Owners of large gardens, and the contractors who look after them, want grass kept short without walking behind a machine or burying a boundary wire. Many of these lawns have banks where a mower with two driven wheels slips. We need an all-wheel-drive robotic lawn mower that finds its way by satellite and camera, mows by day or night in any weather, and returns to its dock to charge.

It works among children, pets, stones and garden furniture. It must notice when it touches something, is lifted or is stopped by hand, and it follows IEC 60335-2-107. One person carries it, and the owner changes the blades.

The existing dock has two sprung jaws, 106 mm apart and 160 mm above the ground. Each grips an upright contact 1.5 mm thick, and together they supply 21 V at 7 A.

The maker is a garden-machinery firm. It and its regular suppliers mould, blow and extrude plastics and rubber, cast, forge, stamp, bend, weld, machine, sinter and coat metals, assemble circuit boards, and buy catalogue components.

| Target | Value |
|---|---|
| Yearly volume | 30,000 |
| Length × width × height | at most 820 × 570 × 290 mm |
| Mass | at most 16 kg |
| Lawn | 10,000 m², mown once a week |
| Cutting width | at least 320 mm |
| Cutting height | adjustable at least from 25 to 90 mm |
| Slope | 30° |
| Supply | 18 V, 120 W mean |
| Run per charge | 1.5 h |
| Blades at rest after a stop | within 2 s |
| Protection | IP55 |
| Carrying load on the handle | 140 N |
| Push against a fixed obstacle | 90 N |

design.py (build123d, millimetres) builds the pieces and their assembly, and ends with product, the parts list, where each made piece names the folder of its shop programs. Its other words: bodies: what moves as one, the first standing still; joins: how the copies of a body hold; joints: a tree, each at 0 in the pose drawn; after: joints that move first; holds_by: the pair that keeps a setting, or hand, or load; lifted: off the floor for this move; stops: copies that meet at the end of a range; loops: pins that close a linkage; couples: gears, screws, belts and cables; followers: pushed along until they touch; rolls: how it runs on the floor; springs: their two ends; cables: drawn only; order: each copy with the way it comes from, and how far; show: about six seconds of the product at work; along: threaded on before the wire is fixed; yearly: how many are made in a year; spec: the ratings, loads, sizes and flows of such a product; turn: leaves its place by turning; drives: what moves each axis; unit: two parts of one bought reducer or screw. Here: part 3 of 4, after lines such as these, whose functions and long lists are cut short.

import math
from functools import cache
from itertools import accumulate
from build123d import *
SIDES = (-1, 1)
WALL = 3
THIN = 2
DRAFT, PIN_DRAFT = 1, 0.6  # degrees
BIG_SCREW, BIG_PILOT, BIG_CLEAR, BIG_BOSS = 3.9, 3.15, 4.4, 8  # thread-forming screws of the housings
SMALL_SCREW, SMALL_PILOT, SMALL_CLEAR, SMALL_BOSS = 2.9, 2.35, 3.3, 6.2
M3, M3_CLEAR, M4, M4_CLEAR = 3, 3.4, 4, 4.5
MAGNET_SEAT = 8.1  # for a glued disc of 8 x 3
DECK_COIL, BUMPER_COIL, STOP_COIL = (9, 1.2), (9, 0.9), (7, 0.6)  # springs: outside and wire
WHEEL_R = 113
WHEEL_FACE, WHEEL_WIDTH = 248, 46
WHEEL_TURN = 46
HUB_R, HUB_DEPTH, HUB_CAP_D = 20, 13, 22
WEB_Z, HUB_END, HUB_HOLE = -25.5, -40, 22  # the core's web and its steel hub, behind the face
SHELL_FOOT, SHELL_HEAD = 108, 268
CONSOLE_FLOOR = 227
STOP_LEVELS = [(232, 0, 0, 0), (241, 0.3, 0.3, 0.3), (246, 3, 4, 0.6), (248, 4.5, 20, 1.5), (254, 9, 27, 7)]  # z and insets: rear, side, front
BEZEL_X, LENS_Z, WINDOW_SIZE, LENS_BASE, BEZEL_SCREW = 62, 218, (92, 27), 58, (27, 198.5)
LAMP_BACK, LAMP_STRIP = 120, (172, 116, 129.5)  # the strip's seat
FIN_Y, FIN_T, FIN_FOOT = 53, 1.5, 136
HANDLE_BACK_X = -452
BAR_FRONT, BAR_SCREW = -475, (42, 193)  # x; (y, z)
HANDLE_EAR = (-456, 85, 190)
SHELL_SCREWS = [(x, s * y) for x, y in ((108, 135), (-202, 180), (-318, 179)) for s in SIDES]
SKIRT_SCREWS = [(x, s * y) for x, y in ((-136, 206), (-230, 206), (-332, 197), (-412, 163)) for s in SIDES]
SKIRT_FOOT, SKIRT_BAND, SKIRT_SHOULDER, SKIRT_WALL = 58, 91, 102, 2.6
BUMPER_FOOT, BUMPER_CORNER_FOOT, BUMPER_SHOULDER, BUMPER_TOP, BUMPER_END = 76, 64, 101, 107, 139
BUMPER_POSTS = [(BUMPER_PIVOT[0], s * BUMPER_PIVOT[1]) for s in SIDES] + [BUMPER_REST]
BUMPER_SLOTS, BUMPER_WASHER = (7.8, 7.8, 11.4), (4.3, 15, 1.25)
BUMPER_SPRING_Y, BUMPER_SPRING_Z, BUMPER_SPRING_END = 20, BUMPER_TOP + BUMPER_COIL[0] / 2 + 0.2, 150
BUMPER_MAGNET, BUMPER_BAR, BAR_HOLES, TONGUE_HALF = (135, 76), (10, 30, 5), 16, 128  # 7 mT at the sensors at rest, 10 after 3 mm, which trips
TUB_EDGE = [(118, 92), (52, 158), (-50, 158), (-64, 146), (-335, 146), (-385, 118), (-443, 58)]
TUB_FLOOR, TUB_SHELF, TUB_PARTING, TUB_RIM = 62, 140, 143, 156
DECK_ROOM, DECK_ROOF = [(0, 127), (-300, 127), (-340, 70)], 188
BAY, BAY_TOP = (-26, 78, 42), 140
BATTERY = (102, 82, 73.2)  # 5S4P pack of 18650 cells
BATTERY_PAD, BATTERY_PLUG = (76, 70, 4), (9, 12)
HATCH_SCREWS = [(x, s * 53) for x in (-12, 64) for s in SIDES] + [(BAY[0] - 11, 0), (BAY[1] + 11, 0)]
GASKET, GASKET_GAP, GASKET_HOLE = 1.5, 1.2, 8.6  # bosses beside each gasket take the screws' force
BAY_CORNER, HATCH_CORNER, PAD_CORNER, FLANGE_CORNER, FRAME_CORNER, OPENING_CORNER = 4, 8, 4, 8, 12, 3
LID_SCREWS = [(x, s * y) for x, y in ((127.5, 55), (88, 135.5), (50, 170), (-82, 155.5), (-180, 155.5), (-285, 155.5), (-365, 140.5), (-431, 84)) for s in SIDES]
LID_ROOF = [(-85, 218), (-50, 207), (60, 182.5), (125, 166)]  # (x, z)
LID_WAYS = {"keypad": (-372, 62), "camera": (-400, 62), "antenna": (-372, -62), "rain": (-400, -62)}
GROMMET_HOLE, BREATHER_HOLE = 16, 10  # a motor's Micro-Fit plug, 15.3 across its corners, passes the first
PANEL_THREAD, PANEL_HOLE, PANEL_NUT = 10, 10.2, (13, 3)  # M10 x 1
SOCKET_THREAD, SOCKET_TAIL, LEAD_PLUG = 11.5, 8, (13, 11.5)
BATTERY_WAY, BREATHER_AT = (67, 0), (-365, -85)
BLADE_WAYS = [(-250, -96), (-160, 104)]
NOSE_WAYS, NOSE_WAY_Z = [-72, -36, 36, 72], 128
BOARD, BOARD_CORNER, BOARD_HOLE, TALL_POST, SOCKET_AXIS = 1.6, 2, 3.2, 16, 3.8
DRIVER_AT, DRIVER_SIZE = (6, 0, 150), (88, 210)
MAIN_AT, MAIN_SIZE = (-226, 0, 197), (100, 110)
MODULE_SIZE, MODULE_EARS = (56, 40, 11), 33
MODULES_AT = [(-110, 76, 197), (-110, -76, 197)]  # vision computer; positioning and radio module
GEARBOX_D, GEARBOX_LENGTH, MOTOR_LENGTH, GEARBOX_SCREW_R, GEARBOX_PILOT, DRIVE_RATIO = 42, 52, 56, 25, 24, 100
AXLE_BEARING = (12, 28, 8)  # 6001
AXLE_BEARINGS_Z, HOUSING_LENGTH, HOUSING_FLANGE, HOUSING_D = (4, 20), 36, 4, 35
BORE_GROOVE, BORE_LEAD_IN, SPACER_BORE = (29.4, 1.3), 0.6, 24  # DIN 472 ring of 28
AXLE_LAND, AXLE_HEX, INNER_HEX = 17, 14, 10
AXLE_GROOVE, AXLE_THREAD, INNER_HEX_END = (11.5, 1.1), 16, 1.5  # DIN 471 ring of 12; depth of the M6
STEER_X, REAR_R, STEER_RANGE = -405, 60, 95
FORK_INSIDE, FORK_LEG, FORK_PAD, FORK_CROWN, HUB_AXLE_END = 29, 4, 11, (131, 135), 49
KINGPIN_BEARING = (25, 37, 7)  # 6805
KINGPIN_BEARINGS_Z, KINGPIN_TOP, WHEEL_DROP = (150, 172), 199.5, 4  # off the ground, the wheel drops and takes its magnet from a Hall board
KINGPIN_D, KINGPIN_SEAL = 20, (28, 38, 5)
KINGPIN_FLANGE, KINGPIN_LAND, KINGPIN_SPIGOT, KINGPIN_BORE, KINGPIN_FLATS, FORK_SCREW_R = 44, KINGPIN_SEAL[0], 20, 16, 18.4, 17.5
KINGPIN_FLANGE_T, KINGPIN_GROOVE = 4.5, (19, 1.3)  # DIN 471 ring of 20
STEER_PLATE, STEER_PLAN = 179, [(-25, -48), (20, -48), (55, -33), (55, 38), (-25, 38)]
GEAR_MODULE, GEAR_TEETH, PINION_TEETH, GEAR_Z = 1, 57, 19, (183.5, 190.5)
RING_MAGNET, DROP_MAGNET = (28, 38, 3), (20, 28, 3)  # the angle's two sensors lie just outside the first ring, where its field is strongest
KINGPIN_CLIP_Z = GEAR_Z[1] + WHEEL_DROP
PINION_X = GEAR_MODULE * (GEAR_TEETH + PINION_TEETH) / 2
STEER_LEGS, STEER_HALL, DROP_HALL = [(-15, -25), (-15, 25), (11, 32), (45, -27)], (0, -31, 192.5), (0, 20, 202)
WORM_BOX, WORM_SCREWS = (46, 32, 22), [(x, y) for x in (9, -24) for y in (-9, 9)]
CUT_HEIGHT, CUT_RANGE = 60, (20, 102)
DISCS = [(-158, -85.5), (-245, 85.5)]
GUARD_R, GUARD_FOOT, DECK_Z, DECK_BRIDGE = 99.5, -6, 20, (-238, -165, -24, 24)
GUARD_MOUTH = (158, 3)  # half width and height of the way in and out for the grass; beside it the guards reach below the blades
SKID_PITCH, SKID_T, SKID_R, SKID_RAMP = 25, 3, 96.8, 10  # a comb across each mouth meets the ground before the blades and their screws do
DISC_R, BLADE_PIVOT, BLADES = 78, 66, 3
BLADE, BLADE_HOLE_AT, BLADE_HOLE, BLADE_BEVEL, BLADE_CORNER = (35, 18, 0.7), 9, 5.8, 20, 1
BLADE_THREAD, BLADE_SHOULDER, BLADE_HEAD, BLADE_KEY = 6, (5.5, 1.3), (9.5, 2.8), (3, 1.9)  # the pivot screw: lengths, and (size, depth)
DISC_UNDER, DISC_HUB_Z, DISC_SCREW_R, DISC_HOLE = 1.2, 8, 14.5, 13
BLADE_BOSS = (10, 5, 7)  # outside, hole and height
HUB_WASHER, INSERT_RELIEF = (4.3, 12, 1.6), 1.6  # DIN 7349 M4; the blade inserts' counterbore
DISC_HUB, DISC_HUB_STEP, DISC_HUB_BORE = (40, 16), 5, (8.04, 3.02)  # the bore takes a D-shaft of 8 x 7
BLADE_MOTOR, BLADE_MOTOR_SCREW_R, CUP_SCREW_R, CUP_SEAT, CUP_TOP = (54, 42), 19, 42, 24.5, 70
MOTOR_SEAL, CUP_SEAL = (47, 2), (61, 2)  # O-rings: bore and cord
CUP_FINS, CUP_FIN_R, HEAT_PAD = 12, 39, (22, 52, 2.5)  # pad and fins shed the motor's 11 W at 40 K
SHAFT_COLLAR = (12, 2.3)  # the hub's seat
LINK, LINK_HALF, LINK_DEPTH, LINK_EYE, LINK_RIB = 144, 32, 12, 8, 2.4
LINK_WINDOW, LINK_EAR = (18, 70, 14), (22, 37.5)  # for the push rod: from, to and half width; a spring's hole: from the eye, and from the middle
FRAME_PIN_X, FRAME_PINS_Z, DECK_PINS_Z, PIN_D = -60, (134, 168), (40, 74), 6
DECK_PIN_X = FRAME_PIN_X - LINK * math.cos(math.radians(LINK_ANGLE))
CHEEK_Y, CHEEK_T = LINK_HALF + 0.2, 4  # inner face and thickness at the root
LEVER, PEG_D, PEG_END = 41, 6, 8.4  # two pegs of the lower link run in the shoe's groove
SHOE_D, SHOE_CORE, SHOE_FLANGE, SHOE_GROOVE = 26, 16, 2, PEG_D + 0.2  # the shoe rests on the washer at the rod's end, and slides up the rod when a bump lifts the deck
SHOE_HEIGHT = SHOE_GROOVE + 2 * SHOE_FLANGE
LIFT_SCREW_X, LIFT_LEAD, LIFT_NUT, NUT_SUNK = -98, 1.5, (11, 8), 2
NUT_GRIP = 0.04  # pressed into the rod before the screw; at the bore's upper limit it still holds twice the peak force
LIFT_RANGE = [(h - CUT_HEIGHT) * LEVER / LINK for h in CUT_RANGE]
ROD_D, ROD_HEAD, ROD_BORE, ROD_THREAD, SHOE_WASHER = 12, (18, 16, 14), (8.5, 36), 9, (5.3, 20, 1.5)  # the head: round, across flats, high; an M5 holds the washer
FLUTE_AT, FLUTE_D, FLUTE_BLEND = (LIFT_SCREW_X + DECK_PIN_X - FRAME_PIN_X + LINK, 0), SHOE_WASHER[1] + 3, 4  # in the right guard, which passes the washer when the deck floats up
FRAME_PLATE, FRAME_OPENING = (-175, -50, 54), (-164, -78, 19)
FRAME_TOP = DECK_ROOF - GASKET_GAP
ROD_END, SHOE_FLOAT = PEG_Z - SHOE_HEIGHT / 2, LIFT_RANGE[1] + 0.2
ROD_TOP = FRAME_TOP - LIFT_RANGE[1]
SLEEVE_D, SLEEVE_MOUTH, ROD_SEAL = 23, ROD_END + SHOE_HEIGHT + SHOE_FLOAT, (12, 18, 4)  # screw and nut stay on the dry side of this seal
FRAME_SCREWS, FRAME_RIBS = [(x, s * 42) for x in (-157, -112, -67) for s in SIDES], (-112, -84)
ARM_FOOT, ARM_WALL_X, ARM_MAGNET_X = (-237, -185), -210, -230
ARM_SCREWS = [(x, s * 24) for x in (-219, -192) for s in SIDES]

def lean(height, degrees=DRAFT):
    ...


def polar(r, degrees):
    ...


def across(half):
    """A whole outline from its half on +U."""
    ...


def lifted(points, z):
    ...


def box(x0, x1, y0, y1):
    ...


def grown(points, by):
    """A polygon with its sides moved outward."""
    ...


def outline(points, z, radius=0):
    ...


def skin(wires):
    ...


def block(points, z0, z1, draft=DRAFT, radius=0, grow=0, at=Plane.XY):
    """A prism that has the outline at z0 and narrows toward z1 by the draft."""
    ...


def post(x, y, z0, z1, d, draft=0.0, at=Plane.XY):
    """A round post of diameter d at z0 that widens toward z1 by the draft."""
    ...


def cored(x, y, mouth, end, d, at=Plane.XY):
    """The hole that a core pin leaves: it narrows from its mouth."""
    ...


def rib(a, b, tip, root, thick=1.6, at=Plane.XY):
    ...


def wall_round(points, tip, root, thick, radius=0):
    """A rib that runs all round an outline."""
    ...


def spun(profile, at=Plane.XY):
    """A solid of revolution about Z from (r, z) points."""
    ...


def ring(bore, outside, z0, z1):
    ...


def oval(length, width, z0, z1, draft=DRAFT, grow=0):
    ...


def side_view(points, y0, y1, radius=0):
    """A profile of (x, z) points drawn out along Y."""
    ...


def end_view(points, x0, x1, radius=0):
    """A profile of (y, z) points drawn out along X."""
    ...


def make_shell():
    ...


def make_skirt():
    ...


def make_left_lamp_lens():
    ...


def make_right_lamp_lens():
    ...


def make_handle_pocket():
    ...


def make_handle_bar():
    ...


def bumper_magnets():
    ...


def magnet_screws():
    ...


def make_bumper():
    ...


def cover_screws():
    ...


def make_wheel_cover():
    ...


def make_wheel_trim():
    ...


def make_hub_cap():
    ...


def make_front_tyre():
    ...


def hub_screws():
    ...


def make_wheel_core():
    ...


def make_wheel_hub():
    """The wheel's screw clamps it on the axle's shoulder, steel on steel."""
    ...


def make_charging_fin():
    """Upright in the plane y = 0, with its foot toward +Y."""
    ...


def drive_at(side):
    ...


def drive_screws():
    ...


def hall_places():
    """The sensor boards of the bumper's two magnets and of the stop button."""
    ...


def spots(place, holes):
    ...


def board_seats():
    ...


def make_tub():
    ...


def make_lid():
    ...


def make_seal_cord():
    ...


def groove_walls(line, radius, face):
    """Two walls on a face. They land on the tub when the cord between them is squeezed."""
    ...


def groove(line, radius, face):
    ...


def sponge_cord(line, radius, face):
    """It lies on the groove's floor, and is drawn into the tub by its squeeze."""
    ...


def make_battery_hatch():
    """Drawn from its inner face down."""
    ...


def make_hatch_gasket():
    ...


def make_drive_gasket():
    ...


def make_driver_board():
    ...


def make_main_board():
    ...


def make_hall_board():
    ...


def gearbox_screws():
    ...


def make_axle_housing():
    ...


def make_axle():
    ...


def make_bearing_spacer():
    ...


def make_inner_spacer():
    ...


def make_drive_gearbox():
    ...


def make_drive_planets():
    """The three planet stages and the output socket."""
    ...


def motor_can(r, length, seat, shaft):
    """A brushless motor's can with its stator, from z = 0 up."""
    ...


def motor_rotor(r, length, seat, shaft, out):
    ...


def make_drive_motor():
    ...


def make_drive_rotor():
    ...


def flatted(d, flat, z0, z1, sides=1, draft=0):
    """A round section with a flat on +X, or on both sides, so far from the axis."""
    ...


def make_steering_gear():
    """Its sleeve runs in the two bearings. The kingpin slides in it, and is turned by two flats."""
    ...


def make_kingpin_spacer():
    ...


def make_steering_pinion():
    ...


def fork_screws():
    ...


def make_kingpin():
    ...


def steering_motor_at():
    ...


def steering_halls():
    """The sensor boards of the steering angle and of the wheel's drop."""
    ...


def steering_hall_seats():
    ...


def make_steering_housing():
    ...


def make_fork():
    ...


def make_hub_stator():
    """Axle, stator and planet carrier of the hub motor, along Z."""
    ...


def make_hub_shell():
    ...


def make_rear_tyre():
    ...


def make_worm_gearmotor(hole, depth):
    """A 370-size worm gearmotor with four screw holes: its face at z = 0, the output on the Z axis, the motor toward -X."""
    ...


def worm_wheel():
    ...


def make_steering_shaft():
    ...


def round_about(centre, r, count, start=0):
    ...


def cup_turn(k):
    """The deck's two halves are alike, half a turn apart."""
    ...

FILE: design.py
def cup_screws():
    return [p for k, centre in enumerate(DISCS) for p in round_about(centre, CUP_SCREW_R, 3, cup_turn(k) + 30 + 60)]


def deck_form(inset):
    """The two guards and the bridge between them."""
    foot, top, side = GUARD_FOOT - inset / WALL, DECK_Z + WALL - inset, inset * 2.5 / WALL
    right, left = (post(x, y, foot, top, 2 * (GUARD_R - side), -3) for x, y in DISCS)
    right -= post(*FLUTE_AT, foot, top, FLUTE_D + 2 * side, 3)
    corners = right.edges().filter_by(GeomType.CIRCLE, reverse=True).sort_by_distance((*FLUTE_AT, 0))[:2]
    return [right.fillet(FLUTE_BLEND - side, corners), left, block(box(*DECK_BRIDGE), foot, top, 3, 8, -side)]


def deck_mouth():
    y, z = GUARD_MOUTH
    return end_view(across([(y + z - GUARD_FOOT + 1, GUARD_FOOT - 1), (y, z)]), -400, 0)


def skids():
    """The teeth of the combs, with a ramp each. Toward the other guard a comb ends sooner, and the ramp beside the flute is shorter."""
    teeth = []
    for (x, y), way in zip(DISCS, (1, -1)):
        for ahead, count in ((way, 7), (-way, 6 if way < 0 else 5)):
            for k in range(count):
                beside = (k - 2.5) * SKID_PITCH
                root = math.sqrt(SKID_R ** 2 - (abs(beside) - SKID_T / 2) ** 2)
                wall = math.sqrt((GUARD_R - 2) ** 2 - beside ** 2) - root
                ramp = min(SKID_RAMP, math.dist((x + ahead * root, y + way * beside), FLUTE_AT) - FLUTE_D / 2 - 0.5)
                levels = ((GUARD_FOOT, 0.4, 3.4, 0.3), (GUARD_MOUTH[1], 0, ramp, 0), (DECK_Z - 4, 0, wall + 1, 0.4))
                teeth.append(skin(outline(box(x + ahead * (root + a), x + ahead * (root + b), y + way * beside - SKID_T / 2 + t, y + way * beside + SKID_T / 2 - t), z) for z, a, b, t in levels))
    return teeth


def make_deck():
    top, (bore, cord) = DECK_Z + WALL, MOTOR_SEAL
    with BuildPart() as deck:
        add(deck_form(0))
        add(deck_form(WALL), mode=Mode.SUBTRACT)
        add(deck_mouth(), mode=Mode.SUBTRACT)
        add(skids())
        with BuildSketch(Plane.XY.offset(top)), Locations(*DISCS):  # groove for the O-ring under each motor
            Circle(bore / 2 + cord + 0.7)
            Circle(bore / 2, mode=Mode.SUBTRACT)
        extrude(amount=-0.75 * cord, mode=Mode.SUBTRACT)
        for x, y in DISCS:
            add(Pos(x, y) * spun([(27, DECK_Z + 1), (27.3, 11), (28.9, 11), (29.2, DECK_Z + 1)]))  # labyrinth collar
            add([Pos(x, y) * ring(a, a + 2.6, top - 1, CUP_SEAT) for a in (58, 66)])  # groove for an O-ring of 61 x 2
            add([Pos(x, y) * Rot(Z=15 + 30 * k) * skin([outline(box(48, GUARD_R - 6, -1, 1), top - 1), outline(box(49, 66, -0.8, 0.8), top + 6)]) for k in range(12) if abs(y + polar(GUARD_R, 15 + 30 * k)[1]) > 36])
        add([post(x, y, DECK_Z - 7, DECK_Z + 1, BIG_BOSS, 1) for x, y in cup_screws() + ARM_SCREWS] + [post(x, y, CUP_SEAT, top - 1, BIG_BOSS, 1) for x, y in cup_screws()])
        holes = [post(x, y, DECK_Z, top, 26.1) for x, y in DISCS] + [post(x, y, DECK_Z, top, M4_CLEAR) for c in DISCS for x, y in round_about(c, BLADE_MOTOR_SCREW_R, 3)]
        add(holes + [cored(x, y, CUP_SEAT, DECK_Z - 7, BIG_PILOT) for x, y in cup_screws() + ARM_SCREWS], mode=Mode.SUBTRACT)
    return deck.part

def make_motor_cup():
    screws, top = round_about((0, 0), CUP_SCREW_R, 3, 90), CUP_TOP - 2
    with BuildPart() as cup:
        with BuildSketch(Plane.XZ):
            Polygon((29, CUP_SEAT), (34.6, CUP_SEAT), (34.4, CUP_SEAT + WALL), (31.1, CUP_SEAT + WALL), (30, CUP_TOP - 1.5), (28.5, CUP_TOP), (0, CUP_TOP),
                    (0, CUP_TOP - WALL), (27, CUP_TOP - WALL), (27.8, CUP_TOP - WALL - 0.8), align=None)
        revolve(axis=Axis.Z)
        add([Rot(Z=90 + 120 * k) * Pos(CUP_SCREW_R - 3, 0) * oval(17, 11, CUP_SEAT, CUP_SEAT + WALL, 3) for k in range(3)])
        with PolarLocations(0, CUP_FINS, 180 / CUP_FINS):
            add(skin([outline(box(30, CUP_FIN_R, -1.5, 1.5), CUP_SEAT), outline(box(29, CUP_FIN_R - 2, -0.75, 0.75), top)]))
        with Locations((0, 0, CUP_TOP)):
            Hole(GROMMET_HOLE / 2, WALL)
        add([post(x, y, CUP_SEAT, CUP_SEAT + WALL, BIG_CLEAR, 3) for x, y in screws], mode=Mode.SUBTRACT)
    return cup.part


def make_blade_motor():
    d, length = BLADE_MOTOR
    with BuildPart() as motor:
        add([motor_can(d / 2, length, (8, 22, 7), 8), ring(9, 26, -2.5, 0)])
        with BuildSketch(), Locations(*round_about((0, 0), BLADE_MOTOR_SCREW_R, 3)):
            Circle(M4 / 2)
        extrude(amount=7, mode=Mode.SUBTRACT)
    return motor.part


def make_blade_rotor():
    d, length = BLADE_MOTOR
    out, seat = DECK_Z + WALL - DISC_HUB_Z - 0.5, DISC_HUB_Z + 2 * DISC_HUB_STEP - DECK_Z - WALL
    with BuildPart() as rotor:
        add([motor_rotor(d / 2, length, (8, 22, 7), 8, out), post(0, 0, seat, seat + SHAFT_COLLAR[1], SHAFT_COLLAR[0])])
        with BuildSketch(Plane.XY.offset(-out)):
            Polygon(*box(3, 5, -5, 5), align=None)
        extrude(amount=out + seat, mode=Mode.SUBTRACT)
        with BuildSketch(Plane.XY.offset(-out)):
            Circle(M4 / 2)
        extrude(amount=9, mode=Mode.SUBTRACT)
    return rotor.part


def disc_screws(centre=(0, 0)):
    return round_about(centre, DISC_SCREW_R, 3, 60)


def make_disc_hub():
    (flange, collar), step = DISC_HUB, DISC_HUB_Z + DISC_HUB_STEP
    with BuildPart() as hub:
        with BuildSketch(Plane.XY.offset(DISC_HUB_Z)):
            Circle(flange / 2)
        extrude(amount=DISC_HUB_STEP)
        with BuildSketch(Plane.XY.offset(step)):
            Circle(collar / 2)
        extrude(amount=DISC_HUB_STEP)
        add(flatted(*DISC_HUB_BORE, DISC_HUB_Z, step + DISC_HUB_STEP), mode=Mode.SUBTRACT)
        with Locations(*lifted(disc_screws(), step)):
            Hole(M4 / 2, DISC_HUB_STEP)
    return hub.part


def blade_pivots(centre=(0, 0)):
    return round_about(centre, BLADE_PIVOT, BLADES)


def make_disc():
    z, low = DISC_HUB_Z, DISC_UNDER
    with BuildPart() as disc:
        with BuildSketch(Plane.XZ):
            Polygon((DISC_HOLE / 2, z - WALL), (34, z - WALL), (56, low), (DISC_R, low), (DISC_R - 0.3, low + 6), (DISC_R - 2.2, low + 6), (DISC_R - 2.5, low + WALL),
                    (56, low + WALL), (33.2, z), (32.9, z + 9), (31.3, z + 9), (31, z), (22.2, z), (22.1, z + 2), (20.15, z + 2), (20.1, z), (DISC_HOLE / 2, z), align=None)
        revolve(axis=Axis.Z)
        add([post(x, y, low + BLADE_BOSS[2], low + 1, BLADE_BOSS[0], 1) for x, y in blade_pivots()])
        with Locations(*lifted(blade_pivots(), low + BLADE_BOSS[2])):
            Hole(BLADE_BOSS[1] / 2, BLADE_BOSS[2])
        with Locations(*lifted(disc_screws(), z)):
            Hole(M4_CLEAR / 2, WALL)
    return disc.part


def blade_outline():
    length, width, _ = BLADE
    return box(-BLADE_HOLE_AT, length - BLADE_HOLE_AT, -width / 2, width / 2)


def make_blade():
    length, width, thick = BLADE
    with BuildPart() as blade:
        with BuildSketch(Plane.YZ.offset(-BLADE_HOLE_AT)):
            Polygon(*across([(width / 2, 0), (width / 2 - thick / math.tan(math.radians(BLADE_BEVEL)), thick)]), align=None)
        extrude(amount=length)
        with BuildSketch():
            Polygon(*blade_outline(), align=None)
            fillet(vertices(), BLADE_CORNER)
        extrude(amount=thick, mode=Mode.INTERSECT)
        Cylinder(BLADE_HOLE / 2, 4, mode=Mode.SUBTRACT)
    return blade.part


def blade_screw_profile(shank):
    """Its shoulder seats at z = 0, and the thread points to +Z."""
    (d, length), (head, height) = BLADE_SHOULDER, BLADE_HEAD
    return [(0, BLADE_THREAD), (shank / 2, BLADE_THREAD), (shank / 2, 0), (d / 2, 0), (d / 2, -length), (head / 2, -length), (head / 2, -length - height / 2), (0.37 * head, -length - height), (0, -length - height)]


def make_blade_screw():
    profile = blade_screw_profile(M4)
    with BuildPart() as screw:
        with BuildSketch(Plane.XZ):
            Polygon(*profile, align=None)
        revolve(axis=Axis.Z)
        with BuildSketch(Plane.XY.offset(profile[-1][1])):
            RegularPolygon(BLADE_KEY[0] / 2, 6, major_radius=False)
        extrude(amount=BLADE_KEY[1], mode=Mode.SUBTRACT)
    return screw.part


def pin_holes(x, heights, side):
    return [post(x, z, -side * (CHEEK_Y - 1), -side * (CHEEK_Y + CHEEK_T + 8), PIN_D + 0.1, at=Plane.XZ) for z in heights]


def cheeks(profile, root, tip):
    """A wall outside each side of the links."""
    thinner = lean(tip - root, 0.6)
    section = ((CHEEK_Y, root), (CHEEK_Y + CHEEK_T, root), (CHEEK_Y + CHEEK_T - thinner, tip), (CHEEK_Y + thinner, tip))
    return [side_view(profile, -50, 50) & end_view([(s * y, z) for y, z in section], -300, 0) for s in SIDES]


def make_deck_arm():
    (x0, x1), base, top = ARM_FOOT, DECK_Z + WALL, DECK_PINS_Z[1] + 8
    with BuildPart() as arm:
        with BuildSketch(Plane.XY.offset(base)):
            Polygon(*box(x0, x1, -CHEEK_Y - CHEEK_T - 1, CHEEK_Y + CHEEK_T + 1), align=None)
            fillet(vertices(), 1)
        extrude(amount=WALL, taper=2)
        add(cheeks([(x0 + 1, base + WALL), (x1 - 1, base + WALL), (DECK_PIN_X + 8, DECK_PINS_Z[0]), (DECK_PIN_X + 7, top), (ARM_WALL_X - 3, top)], base + WALL, top))
        add([rib((ARM_WALL_X, -CHEEK_Y - 1.5), (ARM_WALL_X, CHEEK_Y + 1.5), top - 1, base + 1, 1.4), rib((ARM_WALL_X, 0), (ARM_MAGNET_X + 4.5, 0), top - 12, base + 1, 1.4)])
        add(post(ARM_MAGNET_X, 0, top, base + 1, 11, 0.6))
        with Locations((ARM_MAGNET_X, 0, top)):
            Hole(MAGNET_SEAT / 2, 3)
        add(post(ARM_MAGNET_X, 0, top - 5, base, 6.4, 0.6), mode=Mode.SUBTRACT)
        with Locations(*lifted(ARM_SCREWS, base + WALL)):
            Hole(BIG_CLEAR / 2, WALL)
        add([hole for s in SIDES for hole in pin_holes(DECK_PIN_X, DECK_PINS_Z, s)], mode=Mode.SUBTRACT)
    return arm.part


def lift_motor_at():
    return Location((LIFT_SCREW_X, 0, FRAME_TOP))


def frame_plan(grow=0):
    x0, x1, y = FRAME_PLATE
    return grown(box(x0, x1, -y, y), grow)


def frame_seal_line():
    return frame_plan(-4), FRAME_CORNER - 4, FRAME_TOP


def rod_stop():
    """The step in the sleeve on which the rod's head lands at the lowest cut."""
    return ROD_TOP - ROD_HEAD[2] + LIFT_RANGE[0]


def make_lift_frame():
    front, under, low = FRAME_PLATE[1], FRAME_TOP - WALL, FRAME_PINS_Z[0] - 8
    (length, width, _), motor_screws = WORM_BOX, spots(lift_motor_at(), WORM_SCREWS)
    with BuildPart() as frame:
        with BuildSketch(Plane.XY.offset(FRAME_TOP)):
            Polygon(*frame_plan(), align=None)
            fillet(vertices(), FRAME_CORNER)
        extrude(amount=-WALL, taper=2)
        add([groove_walls(*frame_seal_line()), wall_round(frame_plan(-1.2), under - 2.4, under, 2, FRAME_CORNER - 1.2)])
        add(groove(*frame_seal_line()), mode=Mode.SUBTRACT)
        add(cheeks([(front - 0.6, under), (front - 1.3, low), (FRAME_PIN_X - 7, low), (FRAME_PIN_X - 8, under - 20), (FRAME_PIN_X - 16, under)], under, low))
        add(rib((front - 2.2, -CHEEK_Y - 1.5), (front - 2.2, CHEEK_Y + 1.5), low + 0.5, under + 1, 1.2))
        add([rib((x, 1.5 - FRAME_PLATE[2]), (x, FRAME_PLATE[2] - 1.5), under - 5.5, under + 1, 2) for x in FRAME_RIBS])
        add([rib((LIFT_SCREW_X + 15 - length, s * (width / 2 + 1)), (LIFT_SCREW_X + 13, s * (width / 2 + 1)), FRAME_TOP + 2, FRAME_TOP - 1) for s in SIDES])  # they locate the motor
        add([post(LIFT_SCREW_X, 0, SLEEVE_MOUTH, under + 1, SLEEVE_D, 0.7), *(post(x, y, under - 10, under + 1, BIG_BOSS, 1) for x, y in FRAME_SCREWS)])
        add([post(x, y, under - 9.5, under + 1, SMALL_BOSS, 1) for x, y, z in motor_screws])
        with BuildSketch(Plane.XY.offset(rod_stop())), Locations((LIFT_SCREW_X, 0)):
            RegularPolygon((ROD_HEAD[1] + 0.2) / 2, 6, major_radius=False)
        extrude(amount=FRAME_TOP - rod_stop(), taper=-PIN_DRAFT, mode=Mode.SUBTRACT)
        holes = [post(LIFT_SCREW_X, 0, SLEEVE_MOUTH, SLEEVE_MOUTH + ROD_SEAL[2] + 0.3, ROD_SEAL[1]), post(LIFT_SCREW_X, 0, SLEEVE_MOUTH, rod_stop(), ROD_D + 0.2)]
        holes += [cored(x, y, FRAME_TOP, under - 8, BIG_PILOT) for x, y in FRAME_SCREWS] + [cored(x, y, FRAME_TOP, under - 8, SMALL_PILOT) for x, y, z in motor_screws]
        add(holes + [hole for s in SIDES for hole in pin_holes(FRAME_PIN_X, FRAME_PINS_Z, s)], mode=Mode.SUBTRACT)
    return frame.part


def make_lift_gasket():
    return sponge_cord(*frame_seal_line())


def link_bores(side):
    return [post(x, 0, -side * (LINK_HALF - LINK_EYE - 1), -side * (LINK_HALF + 8), PIN_D + 0.15, at=Plane.XZ) for x in (0, LINK)]


def link_ear_x(lower):
    return LINK - LINK_EAR[0] if lower else LINK_EAR[0]


def link(lower):
    """A wide lattice, so that the deck can't roll. Along X from the frame's pin, with the eyes along Y."""
    (start, end, half), side = LINK_WINDOW, LINK_HALF - LINK_RIB / 2 - 0.2
    first, second, third, inner = start - LINK_RIB / 2, end + LINK_RIB / 2, LINK - 12, half + LINK_RIB / 2 + 0.2
    bars = [((x, -side), (x, side)) for x in (first, second, third)]
    for s in SIDES:
        bars += [((3, s * side), (LINK - 3, s * side)), ((second, s * side), (third, -s * side)), ((first, s * inner), (second, s * inner))]
        bars += [((x, s * side), (LEVER, s * inner)) for x in (first, second)]
    with BuildPart() as part:
        add([rib(a, b, s * LINK_DEPTH / 2, 0, LINK_RIB) for a, b in bars for s in SIDES])
        add([post(x, 0, s * (LINK_HALF - LINK_EYE), s * LINK_HALF, LINK_DEPTH - 0.4, at=Plane.XZ) for x in (0, LINK) for s in SIDES])
        for s in SIDES:
            x, y = link_ear_x(lower), s * LINK_EAR[1]
            with BuildSketch():
                Polygon(*box(x - 3, x + 3, *sorted((s * side, y + s * 3))), align=None)
                with Locations((x, y)):
                    Circle(2.5 / 2, mode=Mode.SUBTRACT)
            extrude(amount=1.5, both=True)
            if lower:
                add(post(LEVER, 0, s * PEG_END, s * inner, PEG_D, at=Plane.XZ))
        add([hole for s in SIDES for hole in link_bores(s)], mode=Mode.SUBTRACT)
    return part.part


def make_lower_link():
    return link(True)


def make_upper_link():
    return link(False)


def rod_profile():
    """From the shoe's end up, as (r, z)."""
    r, (d, _, high) = ROD_D / 2, ROD_HEAD
    return [(r - 0.8, ROD_END), (r, ROD_END + 1.5), (r, ROD_TOP - high), (d / 2, ROD_TOP - high), (d / 2, ROD_TOP)]


def make_lift_slider():
    """The push rod. It holds the nut, its hexagon keeps it from turning, and only its smooth end leaves the tub."""
    (bore, deep), seat, thread = ROD_BORE, ROD_TOP - NUT_SUNK - LIFT_NUT[1], ROD_END + ROD_THREAD
    with BuildPart() as rod:
        with BuildSketch(Plane.XZ):
            Polygon((0, thread + 3.3), (2.1, thread + 2.5), (2.1, thread), (2.5, thread), (2.5, ROD_END), *rod_profile(), (LIFT_NUT[0] / 2, ROD_TOP), (LIFT_NUT[0] / 2, seat),
                    (bore / 2, seat), (bore / 2, ROD_TOP - deep), (0, ROD_TOP - deep - 1.5), align=None)
        revolve(axis=Axis.Z)
        with BuildSketch(Plane.XY.offset(ROD_TOP)):
            Circle(ROD_HEAD[0])
            RegularPolygon(ROD_HEAD[1] / 2, 6, major_radius=False, mode=Mode.SUBTRACT)
        extrude(amount=-ROD_HEAD[2], mode=Mode.SUBTRACT)
    return rod.part


def make_lift_shoe():
    bore, core, rim, draft = (ROD_D + 0.2) / 2, SHOE_CORE / 2, SHOE_D / 2, lean((SHOE_D - SHOE_CORE) / 2)
    half = [(bore, 0), (core, 0), (rim, draft), (rim, SHOE_FLANGE - draft), (core, SHOE_FLANGE)]
    with BuildPart() as shoe:
        with BuildSketch(Plane.XZ):
            Polygon(*half, *((r, SHOE_HEIGHT - z) for r, z in reversed(half)), align=None)
        revolve(axis=Axis.Z)
    return shoe.part


def make_lift_screw():
    with BuildPart() as screw:
        add(worm_wheel())  # Tr8 x 1.5
        with BuildSketch(Plane.XY.offset(-1.6)):
            Circle(8 / 2)
        extrude(amount=LIFT_RANGE[0] - LIFT_RANGE[1] - NUT_SUNK - LIFT_NUT[1])
    return screw.part


def make_link_pin():
    """Grooved clevis pin, with its head on z = 0."""
    grip, r = 2 * (CHEEK_Y + CHEEK_T) + 0.2, PIN_D / 2
    with BuildPart() as pin:
        with BuildSketch(Plane.XZ):
            Polygon((0, 2), (5, 2), (5, 0), (r, 0), (r, -grip), (2.5, -grip), (2.5, -grip - 0.75), (r, -grip - 0.75), (r, -grip - 1.9), (r - 0.5, -grip - 2.4), (0, -grip - 2.4), align=None)
        revolve(axis=Axis.Z)
    return pin.part


# ---------------------------------------------------------------- springs and bought parts

def make_spring(outer, wire, length):
    with BuildPart() as spring:
        add(ring(outer - 2 * wire, outer, 0, length))
    return spring.part


def make_tapping_screw(d, length):
    with BuildPart() as screw:
        with BuildSketch(Plane.XZ):
            Polygon((0, -length), (0.1 * d, -length), (d / 2, 0.8 * d - length), (d / 2, 0), (0.95 * d, 0), (0.95 * d, 0.48 * d), (0.63 * d, 0.83 * d), (0, 0.83 * d), align=None)
        revolve(axis=Axis.Z)
        add([block(box(-a * d, a * d, -b * d, b * d), 0.83 * d, 0.4 * d, 0) for a, b in ((0.45, 0.1), (0.1, 0.45))], mode=Mode.SUBTRACT)
    return screw.part


def make_machine_screw(d, length, head, height, key):
    """A socket screw; a low head is a button head."""
    top = 0.45 * head if height >= d else 0.28 * head
    with BuildPart() as screw:
        with BuildSketch(Plane.XZ):
            Polygon((0, -length), (0.38 * d, -length), (d / 2, 0.12 * d - length), (d / 2, 0), (head / 2, 0), (head / 2, height * (0.9 if height >= d else 0.25)),
                    (top + (height < d) * 0.12 * head, height * (0.95 if height >= d else 0.72)), (top, height), (0, height), align=None)
        revolve(axis=Axis.Z)
        with BuildSketch(Plane.XY.offset(height)):
            Polygon(*[polar(key / math.sqrt(3), 60 * k) for k in range(6)], align=None)
        extrude(amount=0.45 * height - height, mode=Mode.SUBTRACT)
    return screw.part


def make_ring(bore, outside, height):
    """A washer, a magnet, a pin or one ring of a bearing."""
    with BuildPart() as part:
        add(ring(bore, outside, 0, height))
    return part.part


def make_bar_magnet():
    with BuildPart() as bar:
        with BuildSketch():
            Rectangle(*BUMPER_BAR[:2])
            with GridLocations(0, BAR_HOLES, 1, 2):
                Circle(SMALL_CLEAR / 2, mode=Mode.SUBTRACT)
        extrude(amount=BUMPER_BAR[2])
    return bar.part


def make_blade_insert():
    """Its flange lies on the disc; the blade screw's shoulder seats at z = 0."""
    knurl = (BLADE_BOSS[1] + 0.08) / 2
    with BuildPart() as insert:
        with BuildSketch(Plane.XZ):
            Polygon((M4 / 2, 0), (knurl, 0), (knurl, BLADE_BOSS[2]), (knurl + 1, BLADE_BOSS[2]), (knurl + 1, BLADE_BOSS[2] + 0.8), (M4 / 2, BLADE_BOSS[2] + 0.8), align=None)
        revolve(axis=Axis.Z)
        Hole(M4 / 2 + 0.1, INSERT_RELIEF)
    return insert.part


def make_clip(bore, outside, thick, gap):
    with BuildPart() as clip:
        add(ring(bore, outside, 0, thick))
        with BuildSketch():
            Polygon(*box(0, outside, -gap / 2, gap / 2), align=None)
        extrude(amount=thick, mode=Mode.SUBTRACT)
    return clip.part


def make_circlip(groove, width, thick, way):
    """A tapered ring with two eyes: for a shaft (way 1) or a bore (way -1)."""
    r = groove / 2
    with BuildPart() as clip:
        with BuildSketch():
            for radius, x in sorted([(r, 0), (r + 0.7 * way * width, -0.3 * way * width)], reverse=True):
                with Locations((x, 0)):
                    Circle(radius, mode=Mode.ADD if radius == max(r, r + 0.7 * way * width) else Mode.SUBTRACT)
            with Locations(*(polar(r + 0.7 * way * width, s * math.degrees(1.3 * width / r)) for s in SIDES)):
                Circle(0.65 * width)
                Circle(0.35 * width, mode=Mode.SUBTRACT)
            Rectangle(2 * groove, 1.4 * width, align=(Align.MIN, Align.CENTER), mode=Mode.SUBTRACT)
        extrude(amount=thick)
    return clip.part


def make_lip_seal(shaft, outside, width):
    a, b = shaft / 2, outside / 2
    with BuildPart() as seal:
        with BuildSketch(Plane.XZ):
            Polygon((b, 0), (b, width), (a + 0.3, width), (a, width / 3), (a + 1, width / 4), (a + 1.2, width - 1.2), (b - 1.2, width - 1.2), (b - 1.2, 0), align=None)
        revolve(axis=Axis.Z)
    return seal.part


def make_o_ring(bore, cord):
    with BuildPart() as o_ring:
        Torus((bore + cord) / 2, cord / 2)
    return o_ring.part


def make_thin_nut(d, flats, height):
    with BuildPart() as nut:
        with BuildSketch():
            RegularPolygon(flats / 2, 6, major_radius=False)
            Circle(d / 2, mode=Mode.SUBTRACT)
        extrude(amount=height)
    return nut.part


def make_lock_nut():
    """M10 with a nylon ring."""
    with BuildPart() as nut:
        with BuildSketch():
            RegularPolygon(16 / 2, 6, major_radius=False)
        extrude(amount=8.4)
        with BuildSketch(Plane.XY.offset(8.4)):
            Circle(15 / 2)
        extrude(amount=3, taper=20)
        Hole(10 / 2)
    return nut.part


def make_grommet(bore, hole):
    """For a wall of 3 under z = 0. Without a bore it is the breather."""
    r = hole / 2
    with BuildPart() as grommet:
        with BuildSketch(Plane.XZ):
            Polygon((bore / 2, 1.5), (r + 1.5, 1.5), (r + 2, 0), (r, 0), (r, -WALL), (r + 0.7, -WALL), (r - 0.5, -WALL - 1.5), (bore / 2, -WALL - 1.5), align=None)
        revolve(axis=Axis.Z)
    return grommet.part


def make_cable_plug():
    """Split along one side, it shuts the kingpin's bore round the rear wheel's lead, and holds the lead clear of the tyre."""
    r = KINGPIN_BORE / 2
    with BuildPart() as plug:
        with BuildSketch(Plane.XZ):
            Polygon((2.1, 1.5), (r + 1.5, 1.5), (r + 2, 0), (r, 0), (r, -6), (r - 0.7, -7), (2.1, -7), align=None)
        revolve(axis=Axis.Z)
    return plug.part


def make_panel_socket():
    """Its flange, with a seal in its face, lies against the wall's inside at z = 0."""
    r = PANEL_THREAD / 2
    with BuildPart() as body:
        with BuildSketch(Plane.XZ):
            Polygon((0, SOCKET_THREAD), (r, SOCKET_THREAD), (r, 0), (r + 2, 0), (r + 2, -2), (r - 1, -2), (r - 1, -SOCKET_TAIL), (0, -SOCKET_TAIL), align=None)
        revolve(axis=Axis.Z)
    return body.part


def make_lead_plug():
    """Drawn on its socket."""
    (d, length), mouth = LEAD_PLUG, WALL + PANEL_NUT[1] + 0.5
    with BuildPart() as plug:
        with BuildSketch(Plane.XZ):
            Polygon((PANEL_THREAD / 2, mouth), (d / 2, mouth), (d / 2, mouth + length - 1), (d / 2 - 1, mouth + length), (0, mouth + length), (0, SOCKET_THREAD), (PANEL_THREAD / 2, SOCKET_THREAD), align=None)
        revolve(axis=Axis.Z)
    return plug.part


def make_battery_plug():
    """Its flange lies under the bay's roof at z = 0. The pack slides onto its nose, so that the lid stays shut when the pack is changed."""
    r, (nose, length) = PANEL_THREAD / 2, BATTERY_PLUG
    with BuildPart() as plug:
        with BuildSketch(Plane.XZ):
            Polygon((0, WALL + 5), (r, WALL + 5), (r, 0), (r + 2, 0), (r + 2, -2), (nose / 2, -2), (nose / 2, 2 - length), (nose / 2 - 2, -length), (0, -length), align=None)
        revolve(axis=Axis.Z)
    return plug.part


def make_battery():
    with BuildPart() as pack:
        with BuildSketch():
            RectangleRounded(*BATTERY[:2], 9)
        extrude(amount=BATTERY[2])
        with Locations((BATTERY_WAY[0] - (BAY[0] + BAY[1]) / 2, 0, BATTERY[2])):
            Hole(BATTERY_PLUG[0] / 2 + 0.05, BATTERY_PLUG[1] - 2)
    return pack.part


def make_lamp_strip():
    with BuildPart() as strip:
        with BuildSketch():
            RectangleRounded(44, 7, 1)
        extrude(amount=4)
    return strip.part


def make_battery_pad():
    with BuildPart() as pad:
        with BuildSketch():
            RectangleRounded(*BATTERY_PAD[:2], PAD_CORNER)
        extrude(amount=BATTERY_PAD[2])
    return pad.part


def make_module(fins):
    length, width, height = MODULE_SIZE
    with BuildPart() as module:
        with BuildSketch():
            Polygon(*box(-length / 2, length / 2, -width / 2, width / 2), align=None)
            fillet(vertices(), 2)
        extrude(amount=height - 4 * bool(fins))
        add(oval(2 * MODULE_EARS + 8, 8, 0, BOARD, 0))
        if fins:
            with Locations((0, 0, height - 2)), GridLocations(0, (width - 4) / (fins - 1), 1, fins):
                Box(length - 4, 1.5, 4)
        add([post(s * MODULE_EARS, 0, 0, BOARD, 3.2) for s in SIDES], mode=Mode.SUBTRACT)
    return module.part


def make_stereo_camera():
    """Drawn like the bezel that it is screwed to."""
    screw_x, screw_y = BEZEL_SCREW
    with BuildPart() as camera:
        with BuildSketch():
            Polygon(*box(-48, 48, LENS_Z - 13, LENS_Z + 13), align=None)
            fillet(vertices(), 4)
        extrude(amount=-16)
        with BuildSketch():
            Polygon(*box(-screw_x - 5, screw_x + 5, screw_y - 3, LENS_Z), align=None)
        extrude(amount=-6)
        add([post(s * LENS_BASE / 2, LENS_Z, 0, 6.5, 17) for s in SIDES])
        with BuildSketch(), Locations((0, LENS_Z)):
            Circle(7 / 2)
        extrude(amount=6)
        add([post(s * LENS_BASE / 2, LENS_Z, 5.5, 6.5, 13) for s in SIDES] + [post(s * screw_x, screw_y, 0, -6, 3) for s in SIDES], mode=Mode.SUBTRACT)
    return camera.part


def make_camera_window():
    with BuildPart() as window:
        add(Pos(0, LENS_Z) * oval(*WINDOW_SIZE, 7, 9, 0))
    return window.part


def make_ring_terminal():
    with BuildPart() as terminal:
        add(ring(3.2, 7, 0, 0.8))
        with BuildSketch():
            Polygon(*box(-9, -2.5, -1.8, 1.8), align=None)
        extrude(amount=0.8)
        add(post(0, -1.2, -15, -8, 4, at=Plane.YZ))
    return terminal.part


# ---------------------------------------------------------------- places

UP, DOWN, AHEAD, ASTERN = (0, 0, 1), (0, 0, -1), (1, 0, 0), (-1, 0, 0)
STEER, DECK = Pos(STEER_X, 0, 0), Pos(0, 0, CUT_HEIGHT)
REAR_AXLE = STEER * Pos(0, 0, REAR_R) * Rot(X=-90)
BEZEL = Location(Plane.YZ.offset(BEZEL_X))
HATCH = Pos(0, 0, TUB_FLOOR - GASKET_GAP)
BATTERY_AT = Pos((BAY[0] + BAY[1]) / 2, 0, TUB_FLOOR - GASKET_GAP + 3)
STOP_SPRING = STOP_LEVELS[-1][0] - THIN - CONSOLE_FLOOR
BUMPER_SPRING_START = TUB_EDGE[0][0] - 0.45
PINS = [(FRAME_PIN_X, z) for z in FRAME_PINS_Z] + [(DECK_PIN_X, CUT_HEIGHT + z) for z in DECK_PINS_Z]
PIN_HEAD = CHEEK_Y + CHEEK_T + 0.1
NOSE_NORMAL = (math.cos(math.radians(DRAFT)), 0, -math.sin(math.radians(DRAFT)))


def facing(point, way):
    return Location(Plane(point, z_dir=way))


def heads_up(points, z):
    return [Pos(x, y, z) for x, y, *_ in points]


def heads_down(points, z):
    return [Pos(x, y, z) * Rot(X=180) for x, y, *_ in points]


def wheel_at(side):
    return Location((0, side * WHEEL_FACE, WHEEL_R)) * Rot(X=-side * 90) * Rot(Z=-side * WHEEL_TURN)


def axle_at(side):
    return drive_at(side) * Rot(Z=-side * WHEEL_TURN)


def motor_at(side):
    return drive_at(side) * Pos(Z=-GEARBOX_LENGTH) * Rot(X=180)


def link_at(upper):
    (x, z), (x1, z1) = PINS[upper], PINS[2 + upper]
    return Location(Plane((x, 0, z), x_dir=(x1 - x, 0, z1 - z), z_dir=(z1 - z, 0, x - x1)))


def spring_eyes(side):
    return [(link_at(upper) * Pos(link_ear_x(not upper), -side * LINK_EAR[1])).position for upper in (True, False)]


def lid_socket_at(name):
    return Pos(*LID_WAYS[name], LID_ROOF[0][1] - WALL)


def nose_socket_at(y):
    return facing((TUB_EDGE[0][0] - WALL - lean(TUB_PARTING - NOSE_WAY_Z), y, NOSE_WAY_Z + lean(WALL / 2)), NOSE_NORMAL)


def spindle_at(k):
    return DECK * Pos(*DISCS[k])


def cup_at(k):
    return spindle_at(k) * Rot(Z=cup_turn(k))


def blade_at(k, n):
    return spindle_at(k) * Rot(Z=n * 360 / BLADES) * Pos(BLADE_PIVOT, 0)


DECK_SPRING = (spring_eyes(1)[1] - spring_eyes(1)[0]).length
EVERY_BLADE = [(k, n) for k in range(2) for n in range(BLADES)]

if __name__ == "__main__":
    # Bought parts that recur
    housing_screw, long_screw = (make_tapping_screw(BIG_SCREW, length) for length in (13, 16))
    small_screw, cover_screw, board_screw = (make_tapping_screw(SMALL_SCREW, length) for length in (9.5, 13, 8))
    m3x8, m3x10 = (make_machine_screw(3, length, 5.5, 3, 2.5) for length in (8, 10))
    m4x8, m6x16 = make_machine_screw(4, 8, 7.6, 2.2, 2.5), make_machine_screw(6, 16, 10.5, 3.3, 4)
    grommet, magnet = make_grommet(4.2, GROMMET_HOLE), make_ring(0, 8, 3)
    panel_socket, panel_nut, lead_plug = make_panel_socket(), make_thin_nut(PANEL_THREAD, *PANEL_NUT), make_lead_plug()
    axle_inner, axle_outer = make_ring(12, 17.1, 8), make_ring(17.7, 28, 8)
    kingpin_inner, kingpin_outer = make_ring(25, 28.8, 7), make_ring(29.4, 37, 7)
    hall_board, blade, blade_screw = make_hall_board(), make_blade(), make_blade_screw()
    # Pieces that come in pairs
    core, wheel_hub, tyre, cover, trim, hub_cap = make_wheel_core(), make_wheel_hub(), make_front_tyre(), make_wheel_cover(), make_wheel_trim(), make_hub_cap()
    housing, axle, outer_spacer, inner_spacer, drive_gasket = make_axle_housing(), make_axle(), make_bearing_spacer(), make_inner_spacer(), make_drive_gasket()
    gearbox, planets, drive_motor, drive_rotor = make_drive_gearbox(), make_drive_planets(), make_drive_motor(), make_drive_rotor()
    blade_motor, blade_rotor, cup, hub, disc = make_blade_motor(), make_blade_rotor(), make_motor_cup(), make_disc_hub(), make_disc()
    fin, terminal, link_pin = make_charging_fin(), make_ring_terminal(), make_link_pin()
    deck_top = DECK_Z + WALL

    assembly = Compound(children=[
        Location() * make_tub(),  # Tub-1
        Location() * make_lid(),  # Lid-1
        Location() * make_seal_cord(),  # Seal cord-1
        *[at * long_screw for at in heads_up(LID_SCREWS, TUB_RIM + WALL)],  # Lid screw
        *[lid_socket_at(name) * panel_socket for name in LID_WAYS],  # Lid socket
        *[lid_socket_at(name) * Pos(Z=WALL) * panel_nut for name in LID_WAYS],  # Lid nut
        *[lid_socket_at(name) * lead_plug for name in LID_WAYS],  # Lid plug
        *[at * grommet for at in heads_up(BLADE_WAYS, DECK_ROOF + WALL)],  # Floor grommet
        *[nose_socket_at(y) * panel_socket for y in NOSE_WAYS],  # Nose socket
        *[nose_socket_at(y) * Pos(Z=WALL) * panel_nut for y in NOSE_WAYS],  # Nose nut
        *[nose_socket_at(y) * lead_plug for y in NOSE_WAYS],  # Nose plug
        Pos(*BREATHER_AT, TUB_SHELF) * Rot(X=180) * make_grommet(0, BREATHER_HOLE),  # Breather-1

        BATTERY_AT * make_battery(),  # Battery-1
        Pos(*BATTERY_WAY, BAY_TOP) * make_battery_plug(),  # Battery plug-1
        Pos(*BATTERY_WAY, BAY_TOP + WALL) * panel_nut,  # Plug nut-1
        HATCH * make_battery_hatch(),  # Battery hatch-1
        HATCH * make_hatch_gasket(),  # Hatch gasket-1
        *[HATCH * at * housing_screw for at in heads_down(HATCH_SCREWS, -WALL)],  # Hatch screw
        *[Pos(BATTERY_AT.position.X - 8, 0, z) * make_battery_pad() for z in (TUB_FLOOR - GASKET_GAP - 0.5, BAY_TOP - 3.5)],  # Battery pad

        Pos(DRIVER_AT) * make_driver_board(),  # Driver board-1
        Pos(MAIN_AT) * make_main_board(),  # Main board-1
        *[at * hall_board for at in [*hall_places(), *(STEER * at for at in steering_halls())]],  # Hall board
        Pos(MODULES_AT[0]) * make_module(9),  # Vision computer-1
        Pos(MODULES_AT[1]) * make_module(0),  # Radio module-1
        *[Pos(x, y, z + BOARD) * board_screw for x, y, z in board_seats() + [(STEER_X + x, y, z) for x, y, z in steering_hall_seats()]],  # Board screw

        *[drive_at(s) * housing for s in SIDES],  # Axle housing
        *[drive_at(s) * Pos(Z=-(GASKET + GASKET_GAP) / 2) * drive_gasket for s in SIDES],  # Drive gasket
        *[drive_at(s) * at * long_screw for s in SIDES for at in heads_up(drive_screws(), HOUSING_FLANGE)],  # Drive screw
        *[drive_at(s) * Pos(Z=z) * axle_outer for s in SIDES for z in AXLE_BEARINGS_Z],  # Axle bearing outer ring
        *[drive_at(s) * Pos(Z=z) * axle_inner for s in SIDES for z in AXLE_BEARINGS_Z],  # Axle bearing inner ring
        *[drive_at(s) * Pos(Z=AXLE_BEARINGS_Z[0] + AXLE_BEARING[2]) * outer_spacer for s in SIDES],  # Bearing spacer
        *[drive_at(s) * Pos(Z=AXLE_BEARINGS_Z[0] + AXLE_BEARING[2]) * inner_spacer for s in SIDES],  # Inner spacer
        *[drive_at(s) * Pos(Z=AXLE_BEARINGS_Z[1] + AXLE_BEARING[2] + 0.05) * make_circlip(BORE_GROOVE[0], 2.9, 1.2, -1) for s in SIDES],  # Bore clip
        *[drive_at(s) * Pos(Z=HOUSING_LENGTH - 6) * make_lip_seal(AXLE_LAND, AXLE_BEARING[1], 6) for s in SIDES],  # Axle seal
        *[axle_at(s) * axle for s in SIDES],  # Axle
        *[drive_at(s) * Pos(Z=AXLE_BEARINGS_Z[0] - 1.05) * make_circlip(AXLE_GROOVE[0], 2.1, 1, 1) for s in SIDES],  # Axle clip
        *[drive_at(s) * gearbox for s in SIDES],  # Drive gearbox
        *[axle_at(s) * planets for s in SIDES],  # Drive planets
        *[motor_at(s) * drive_motor for s in SIDES],  # Drive motor
        *[motor_at(s) * drive_rotor for s in SIDES],  # Drive rotor

        *[motor_at(s) * Pos(Z=z) * make_ring(6.04, 19, 6) for s in SIDES for z in (1.5, MOTOR_LENGTH - 7.5)],  # Drive motor bearing
        *[drive_at(s) * at * m3x10 for s in SIDES for at in heads_down(gearbox_screws(), -4)],  # Gearbox screw

        *[wheel_at(s) * core for s in SIDES],  # Wheel core
        *[wheel_at(s) * wheel_hub for s in SIDES],  # Wheel hub
        *[wheel_at(s) * at * housing_screw for s in SIDES for at in heads_down(hub_screws(), HUB_END)],  # Flange screw
        *[wheel_at(s) * tyre for s in SIDES],  # Front tyre
        *[wheel_at(s) * trim for s in SIDES],  # Wheel trim
        *[wheel_at(s) * cover for s in SIDES],  # Wheel cover
        *[wheel_at(s) * Pos(Z=-HUB_DEPTH) * hub_cap for s in SIDES],  # Hub cap
        *[wheel_at(s) * at * cover_screw for s in SIDES for at in heads_down(cover_screws(), WEB_Z - WALL)],  # Cover screw
        *[wheel_at(s) * Pos(Z=WEB_Z) * make_ring(6.4, 18, 1.6) for s in SIDES],  # Wheel washer
        *[wheel_at(s) * Pos(Z=WEB_Z + 1.6) * m6x16 for s in SIDES],  # Wheel screw

        STEER * make_steering_housing(),  # Steering housing-1
        *[STEER * at * make_ring(4.3, 9, 1) for at in heads_down(STEER_LEGS, TUB_SHELF)],  # Steering seal washer
        *[STEER * at * long_screw for at in heads_down(STEER_LEGS, TUB_SHELF - 1)],  # Steering screw
        STEER * Pos(Z=TUB_SHELF + KINGPIN_SEAL[2]) * Rot(X=180) * make_lip_seal(*KINGPIN_SEAL),  # Kingpin seal-1
        *[STEER * Pos(Z=z) * kingpin_outer for z in KINGPIN_BEARINGS_Z],  # Kingpin bearing outer ring
        *[STEER * Pos(Z=z) * kingpin_inner for z in KINGPIN_BEARINGS_Z],  # Kingpin bearing inner ring
        STEER * Pos(Z=KINGPIN_BEARINGS_Z[0] + KINGPIN_BEARING[2]) * make_kingpin_spacer(),  # Kingpin spacer-1
        STEER * make_kingpin(),  # Kingpin-1
        STEER * make_steering_gear(),  # Steering gear-1
        STEER * Pos(Z=GEAR_Z[0] + 3.5) * make_ring(*RING_MAGNET),  # Ring magnet-1
        STEER * Pos(Z=KINGPIN_CLIP_Z) * make_circlip(KINGPIN_GROOVE[0], 2.6, 1.2, 1),  # Kingpin clip-1
        STEER * Pos(Z=KINGPIN_CLIP_Z + KINGPIN_GROOVE[1]) * make_ring(*DROP_MAGNET),  # Drop magnet-1
        STEER * Pos(Z=KINGPIN_TOP) * make_cable_plug(),  # Kingpin plug-1
        STEER * steering_motor_at() * make_worm_gearmotor(M3, 6),  # Steering motor-1
        STEER * steering_motor_at() * make_steering_shaft(),  # Steering shaft-1
        STEER * Pos(PINION_X, 0) * make_steering_pinion(),  # Steering pinion-1
        *[STEER * at * m3x8 for at in heads_up(spots(steering_motor_at(), WORM_SCREWS), STEER_PLATE)],  # Steering motor screw
        STEER * make_fork(),  # Fork-1
        *[STEER * at * m4x8 for at in heads_down(fork_screws(), FORK_CROWN[0])],  # Fork screw
        REAR_AXLE * make_hub_stator(),  # Hub motor stator-1
        REAR_AXLE * make_hub_shell(),  # Hub motor shell-1
        *[REAR_AXLE * Pos(Z=z) * make_ring(15.04, 28, 7) for z in (-19, 12)],  # Hub motor bearing
        REAR_AXLE * make_rear_tyre(),  # Rear tyre-1
        *[facing((STEER_X, s * (FORK_INSIDE + FORK_LEG), REAR_R), (0, s, 0)) * make_ring(10.5, 20, 2) for s in SIDES],  # Rear washer
        *[facing((STEER_X, s * (FORK_INSIDE + FORK_LEG + 2), REAR_R), (0, s, 0)) * make_lock_nut() for s in SIDES],  # Rear nut

        Location() * make_lift_frame(),  # Lift frame-1
        Location() * make_lift_gasket(),  # Lift gasket-1
        *[at * housing_screw for at in heads_up(FRAME_SCREWS, DECK_ROOF + WALL)],  # Frame screw
        lift_motor_at() * make_worm_gearmotor(SMALL_CLEAR, WORM_BOX[2]),  # Lift motor-1
        lift_motor_at() * make_lift_screw(),  # Lift screw-1
        *[at * make_tapping_screw(SMALL_SCREW, 32) for at in heads_up(spots(lift_motor_at(), WORM_SCREWS), FRAME_TOP + WORM_BOX[2])],  # Lift motor screw
        Pos(LIFT_SCREW_X, 0, SLEEVE_MOUTH + ROD_SEAL[2] + 0.3) * Rot(X=180) * make_lip_seal(*ROD_SEAL),  # Lift seal-1
        Pos(LIFT_SCREW_X, 0) * make_lift_slider(),  # Lift slider-1
        Pos(LIFT_SCREW_X, 0, ROD_TOP - NUT_SUNK - LIFT_NUT[1]) * make_ring(8, LIFT_NUT[0] + NUT_GRIP, LIFT_NUT[1]),  # Lift nut-1
        Pos(LIFT_SCREW_X, 0, ROD_END) * make_lift_shoe(),  # Lift shoe-1
        Pos(LIFT_SCREW_X, 0, ROD_END - SHOE_WASHER[2]) * make_ring(*SHOE_WASHER),  # Shoe washer-1
        Pos(LIFT_SCREW_X, 0, ROD_END - SHOE_WASHER[2]) * Rot(X=180) * make_machine_screw(5, 8, 9.5, 2.75, 3),  # Shoe screw-1
        link_at(False) * make_lower_link(),  # Lower link-1
        link_at(True) * make_upper_link(),  # Upper link-1
        *[facing((x, PIN_HEAD, z), (0, 1, 0)) * link_pin for x, z in PINS],  # Link pin
        *[facing((x, -PIN_HEAD - 0.02, z), (0, -1, 0)) * make_clip(5, 11, 0.7, 4.1) for x, z in PINS],  # Pin clip
        *[facing(a, b - a) * make_spring(*DECK_COIL, DECK_SPRING) for a, b in map(spring_eyes, SIDES)],  # Deck spring

        DECK * make_deck(),  # Deck-1
        DECK * make_deck_arm(),  # Deck arm-1
        *[DECK * at * housing_screw for at in heads_up(ARM_SCREWS, deck_top + WALL)],  # Arm screw
        DECK * Pos(ARM_MAGNET_X, 0, DECK_PINS_Z[1] + 5) * magnet,  # Home magnet-1
        *[spindle_at(k) * Pos(Z=deck_top) * blade_motor for k in range(2)],  # Blade motor
        *[spindle_at(k) * Pos(Z=deck_top) * blade_rotor for k in range(2)],  # Blade rotor
        *[spindle_at(k) * Pos(Z=deck_top + z) * make_ring(8.04, 22, 7) for k in range(2) for z in (1.5, BLADE_MOTOR[1] - 8.5)],  # Blade motor bearing
        *[DECK * at * m4x8 for centre in DISCS for at in heads_down(round_about(centre, BLADE_MOTOR_SCREW_R, 3), DECK_Z)],  # Blade motor screw
        *[spindle_at(k) * Pos(Z=(deck_top + CUP_SEAT) / 2) * make_o_ring(*CUP_SEAL) for k in range(2)],  # Cup seal
        *[spindle_at(k) * Pos(Z=deck_top - 0.375 * MOTOR_SEAL[1]) * make_o_ring(*MOTOR_SEAL) for k in range(2)],  # Motor seal
        *[spindle_at(k) * Pos(Z=(deck_top + BLADE_MOTOR[1] + CUP_TOP - WALL - HEAT_PAD[2]) / 2) * make_ring(*HEAT_PAD) for k in range(2)],  # Heat pad
        *[cup_at(k) * cup for k in range(2)],  # Motor cup
        *[cup_at(k) * Pos(Z=CUP_TOP) * grommet for k in range(2)],  # Cup grommet
        *[DECK * at * housing_screw for at in heads_up(cup_screws(), CUP_SEAT + WALL)],  # Cup screw
        *[spindle_at(k) * hub for k in range(2)],  # Disc hub
        *[spindle_at(k) * Pos(Z=DISC_HUB_Z - HUB_WASHER[2]) * make_ring(*HUB_WASHER) for k in range(2)],  # Hub washer
        *[spindle_at(k) * Pos(Z=DISC_HUB_Z - HUB_WASHER[2]) * Rot(X=180) * m4x8 for k in range(2)],  # Hub screw
        *[spindle_at(k) * disc for k in range(2)],  # Disc
        *[DECK * at * m4x8 for centre in DISCS for at in heads_down(disc_screws(centre), DISC_HUB_Z - WALL)],  # Disc screw
        *[blade_at(*b) * Pos(Z=DISC_UNDER) * make_blade_insert() for b in EVERY_BLADE],  # Blade insert
        *[blade_at(*b) * blade for b in EVERY_BLADE],  # Blade
        *[blade_at(*b) * Pos(Z=DISC_UNDER) * blade_screw for b in EVERY_BLADE],  # Blade screw

        Location() * make_bumper(),  # Bumper-1
        *[facing((BUMPER_SPRING_START, s * BUMPER_SPRING_Y, BUMPER_SPRING_Z), AHEAD) * make_spring(*BUMPER_COIL, BUMPER_SPRING_END - BUMPER_SPRING_START) for s in SIDES],  # Bumper spring
        *[at * make_bar_magnet() for at in heads_up(bumper_magnets(), BUMPER_TOP)],  # Bumper magnet
        *[at * cover_screw for at in heads_up(magnet_screws(), BUMPER_TOP + BUMPER_BAR[2])],  # Magnet screw
        *[at * make_ring(*BUMPER_WASHER) for at in heads_down(BUMPER_POSTS, BUMPER_TOP - WALL - 0.3)],  # Bumper washer
        *[at * housing_screw for at in heads_down(BUMPER_POSTS, BUMPER_TOP - WALL - 0.3 - BUMPER_WASHER[2])],  # Bumper screw

        Location() * make_shell(),  # Shell-1
        *[at * housing_screw for at in heads_down(SHELL_SCREWS, TUB_SHELF)],  # Shell screw
        Location() * make_skirt(),  # Skirt-1
        *[at * housing_screw for at in heads_down(SKIRT_SCREWS, SHELL_FOOT - SKIRT_WALL)],  # Skirt screw
        Location() * make_handle_pocket(),  # Handle pocket-1
        Location() * make_handle_bar(),  # Handle bar-1
        *[facing((HANDLE_BACK_X, s * BAR_SCREW[0], BAR_SCREW[1]), AHEAD) * long_screw for s in SIDES],  # Bar screw
        *[at * long_screw for at in heads_down([(HANDLE_EAR[0], s * HANDLE_EAR[1]) for s in SIDES], HANDLE_EAR[2])],  # Pocket screw
        Location() * make_left_lamp_lens(),  # Left lamp lens-1
        Location() * make_right_lamp_lens(),  # Right lamp lens-1
        *[Location(Plane.YZ) * Pos(s * LAMP_STRIP[1], LAMP_STRIP[2], LAMP_STRIP[0] - 4) * make_lamp_strip() for s in SIDES],  # Lamp strip
        *[Pos(0, s * FIN_Y) * fin for s in SIDES],  # Charging fin
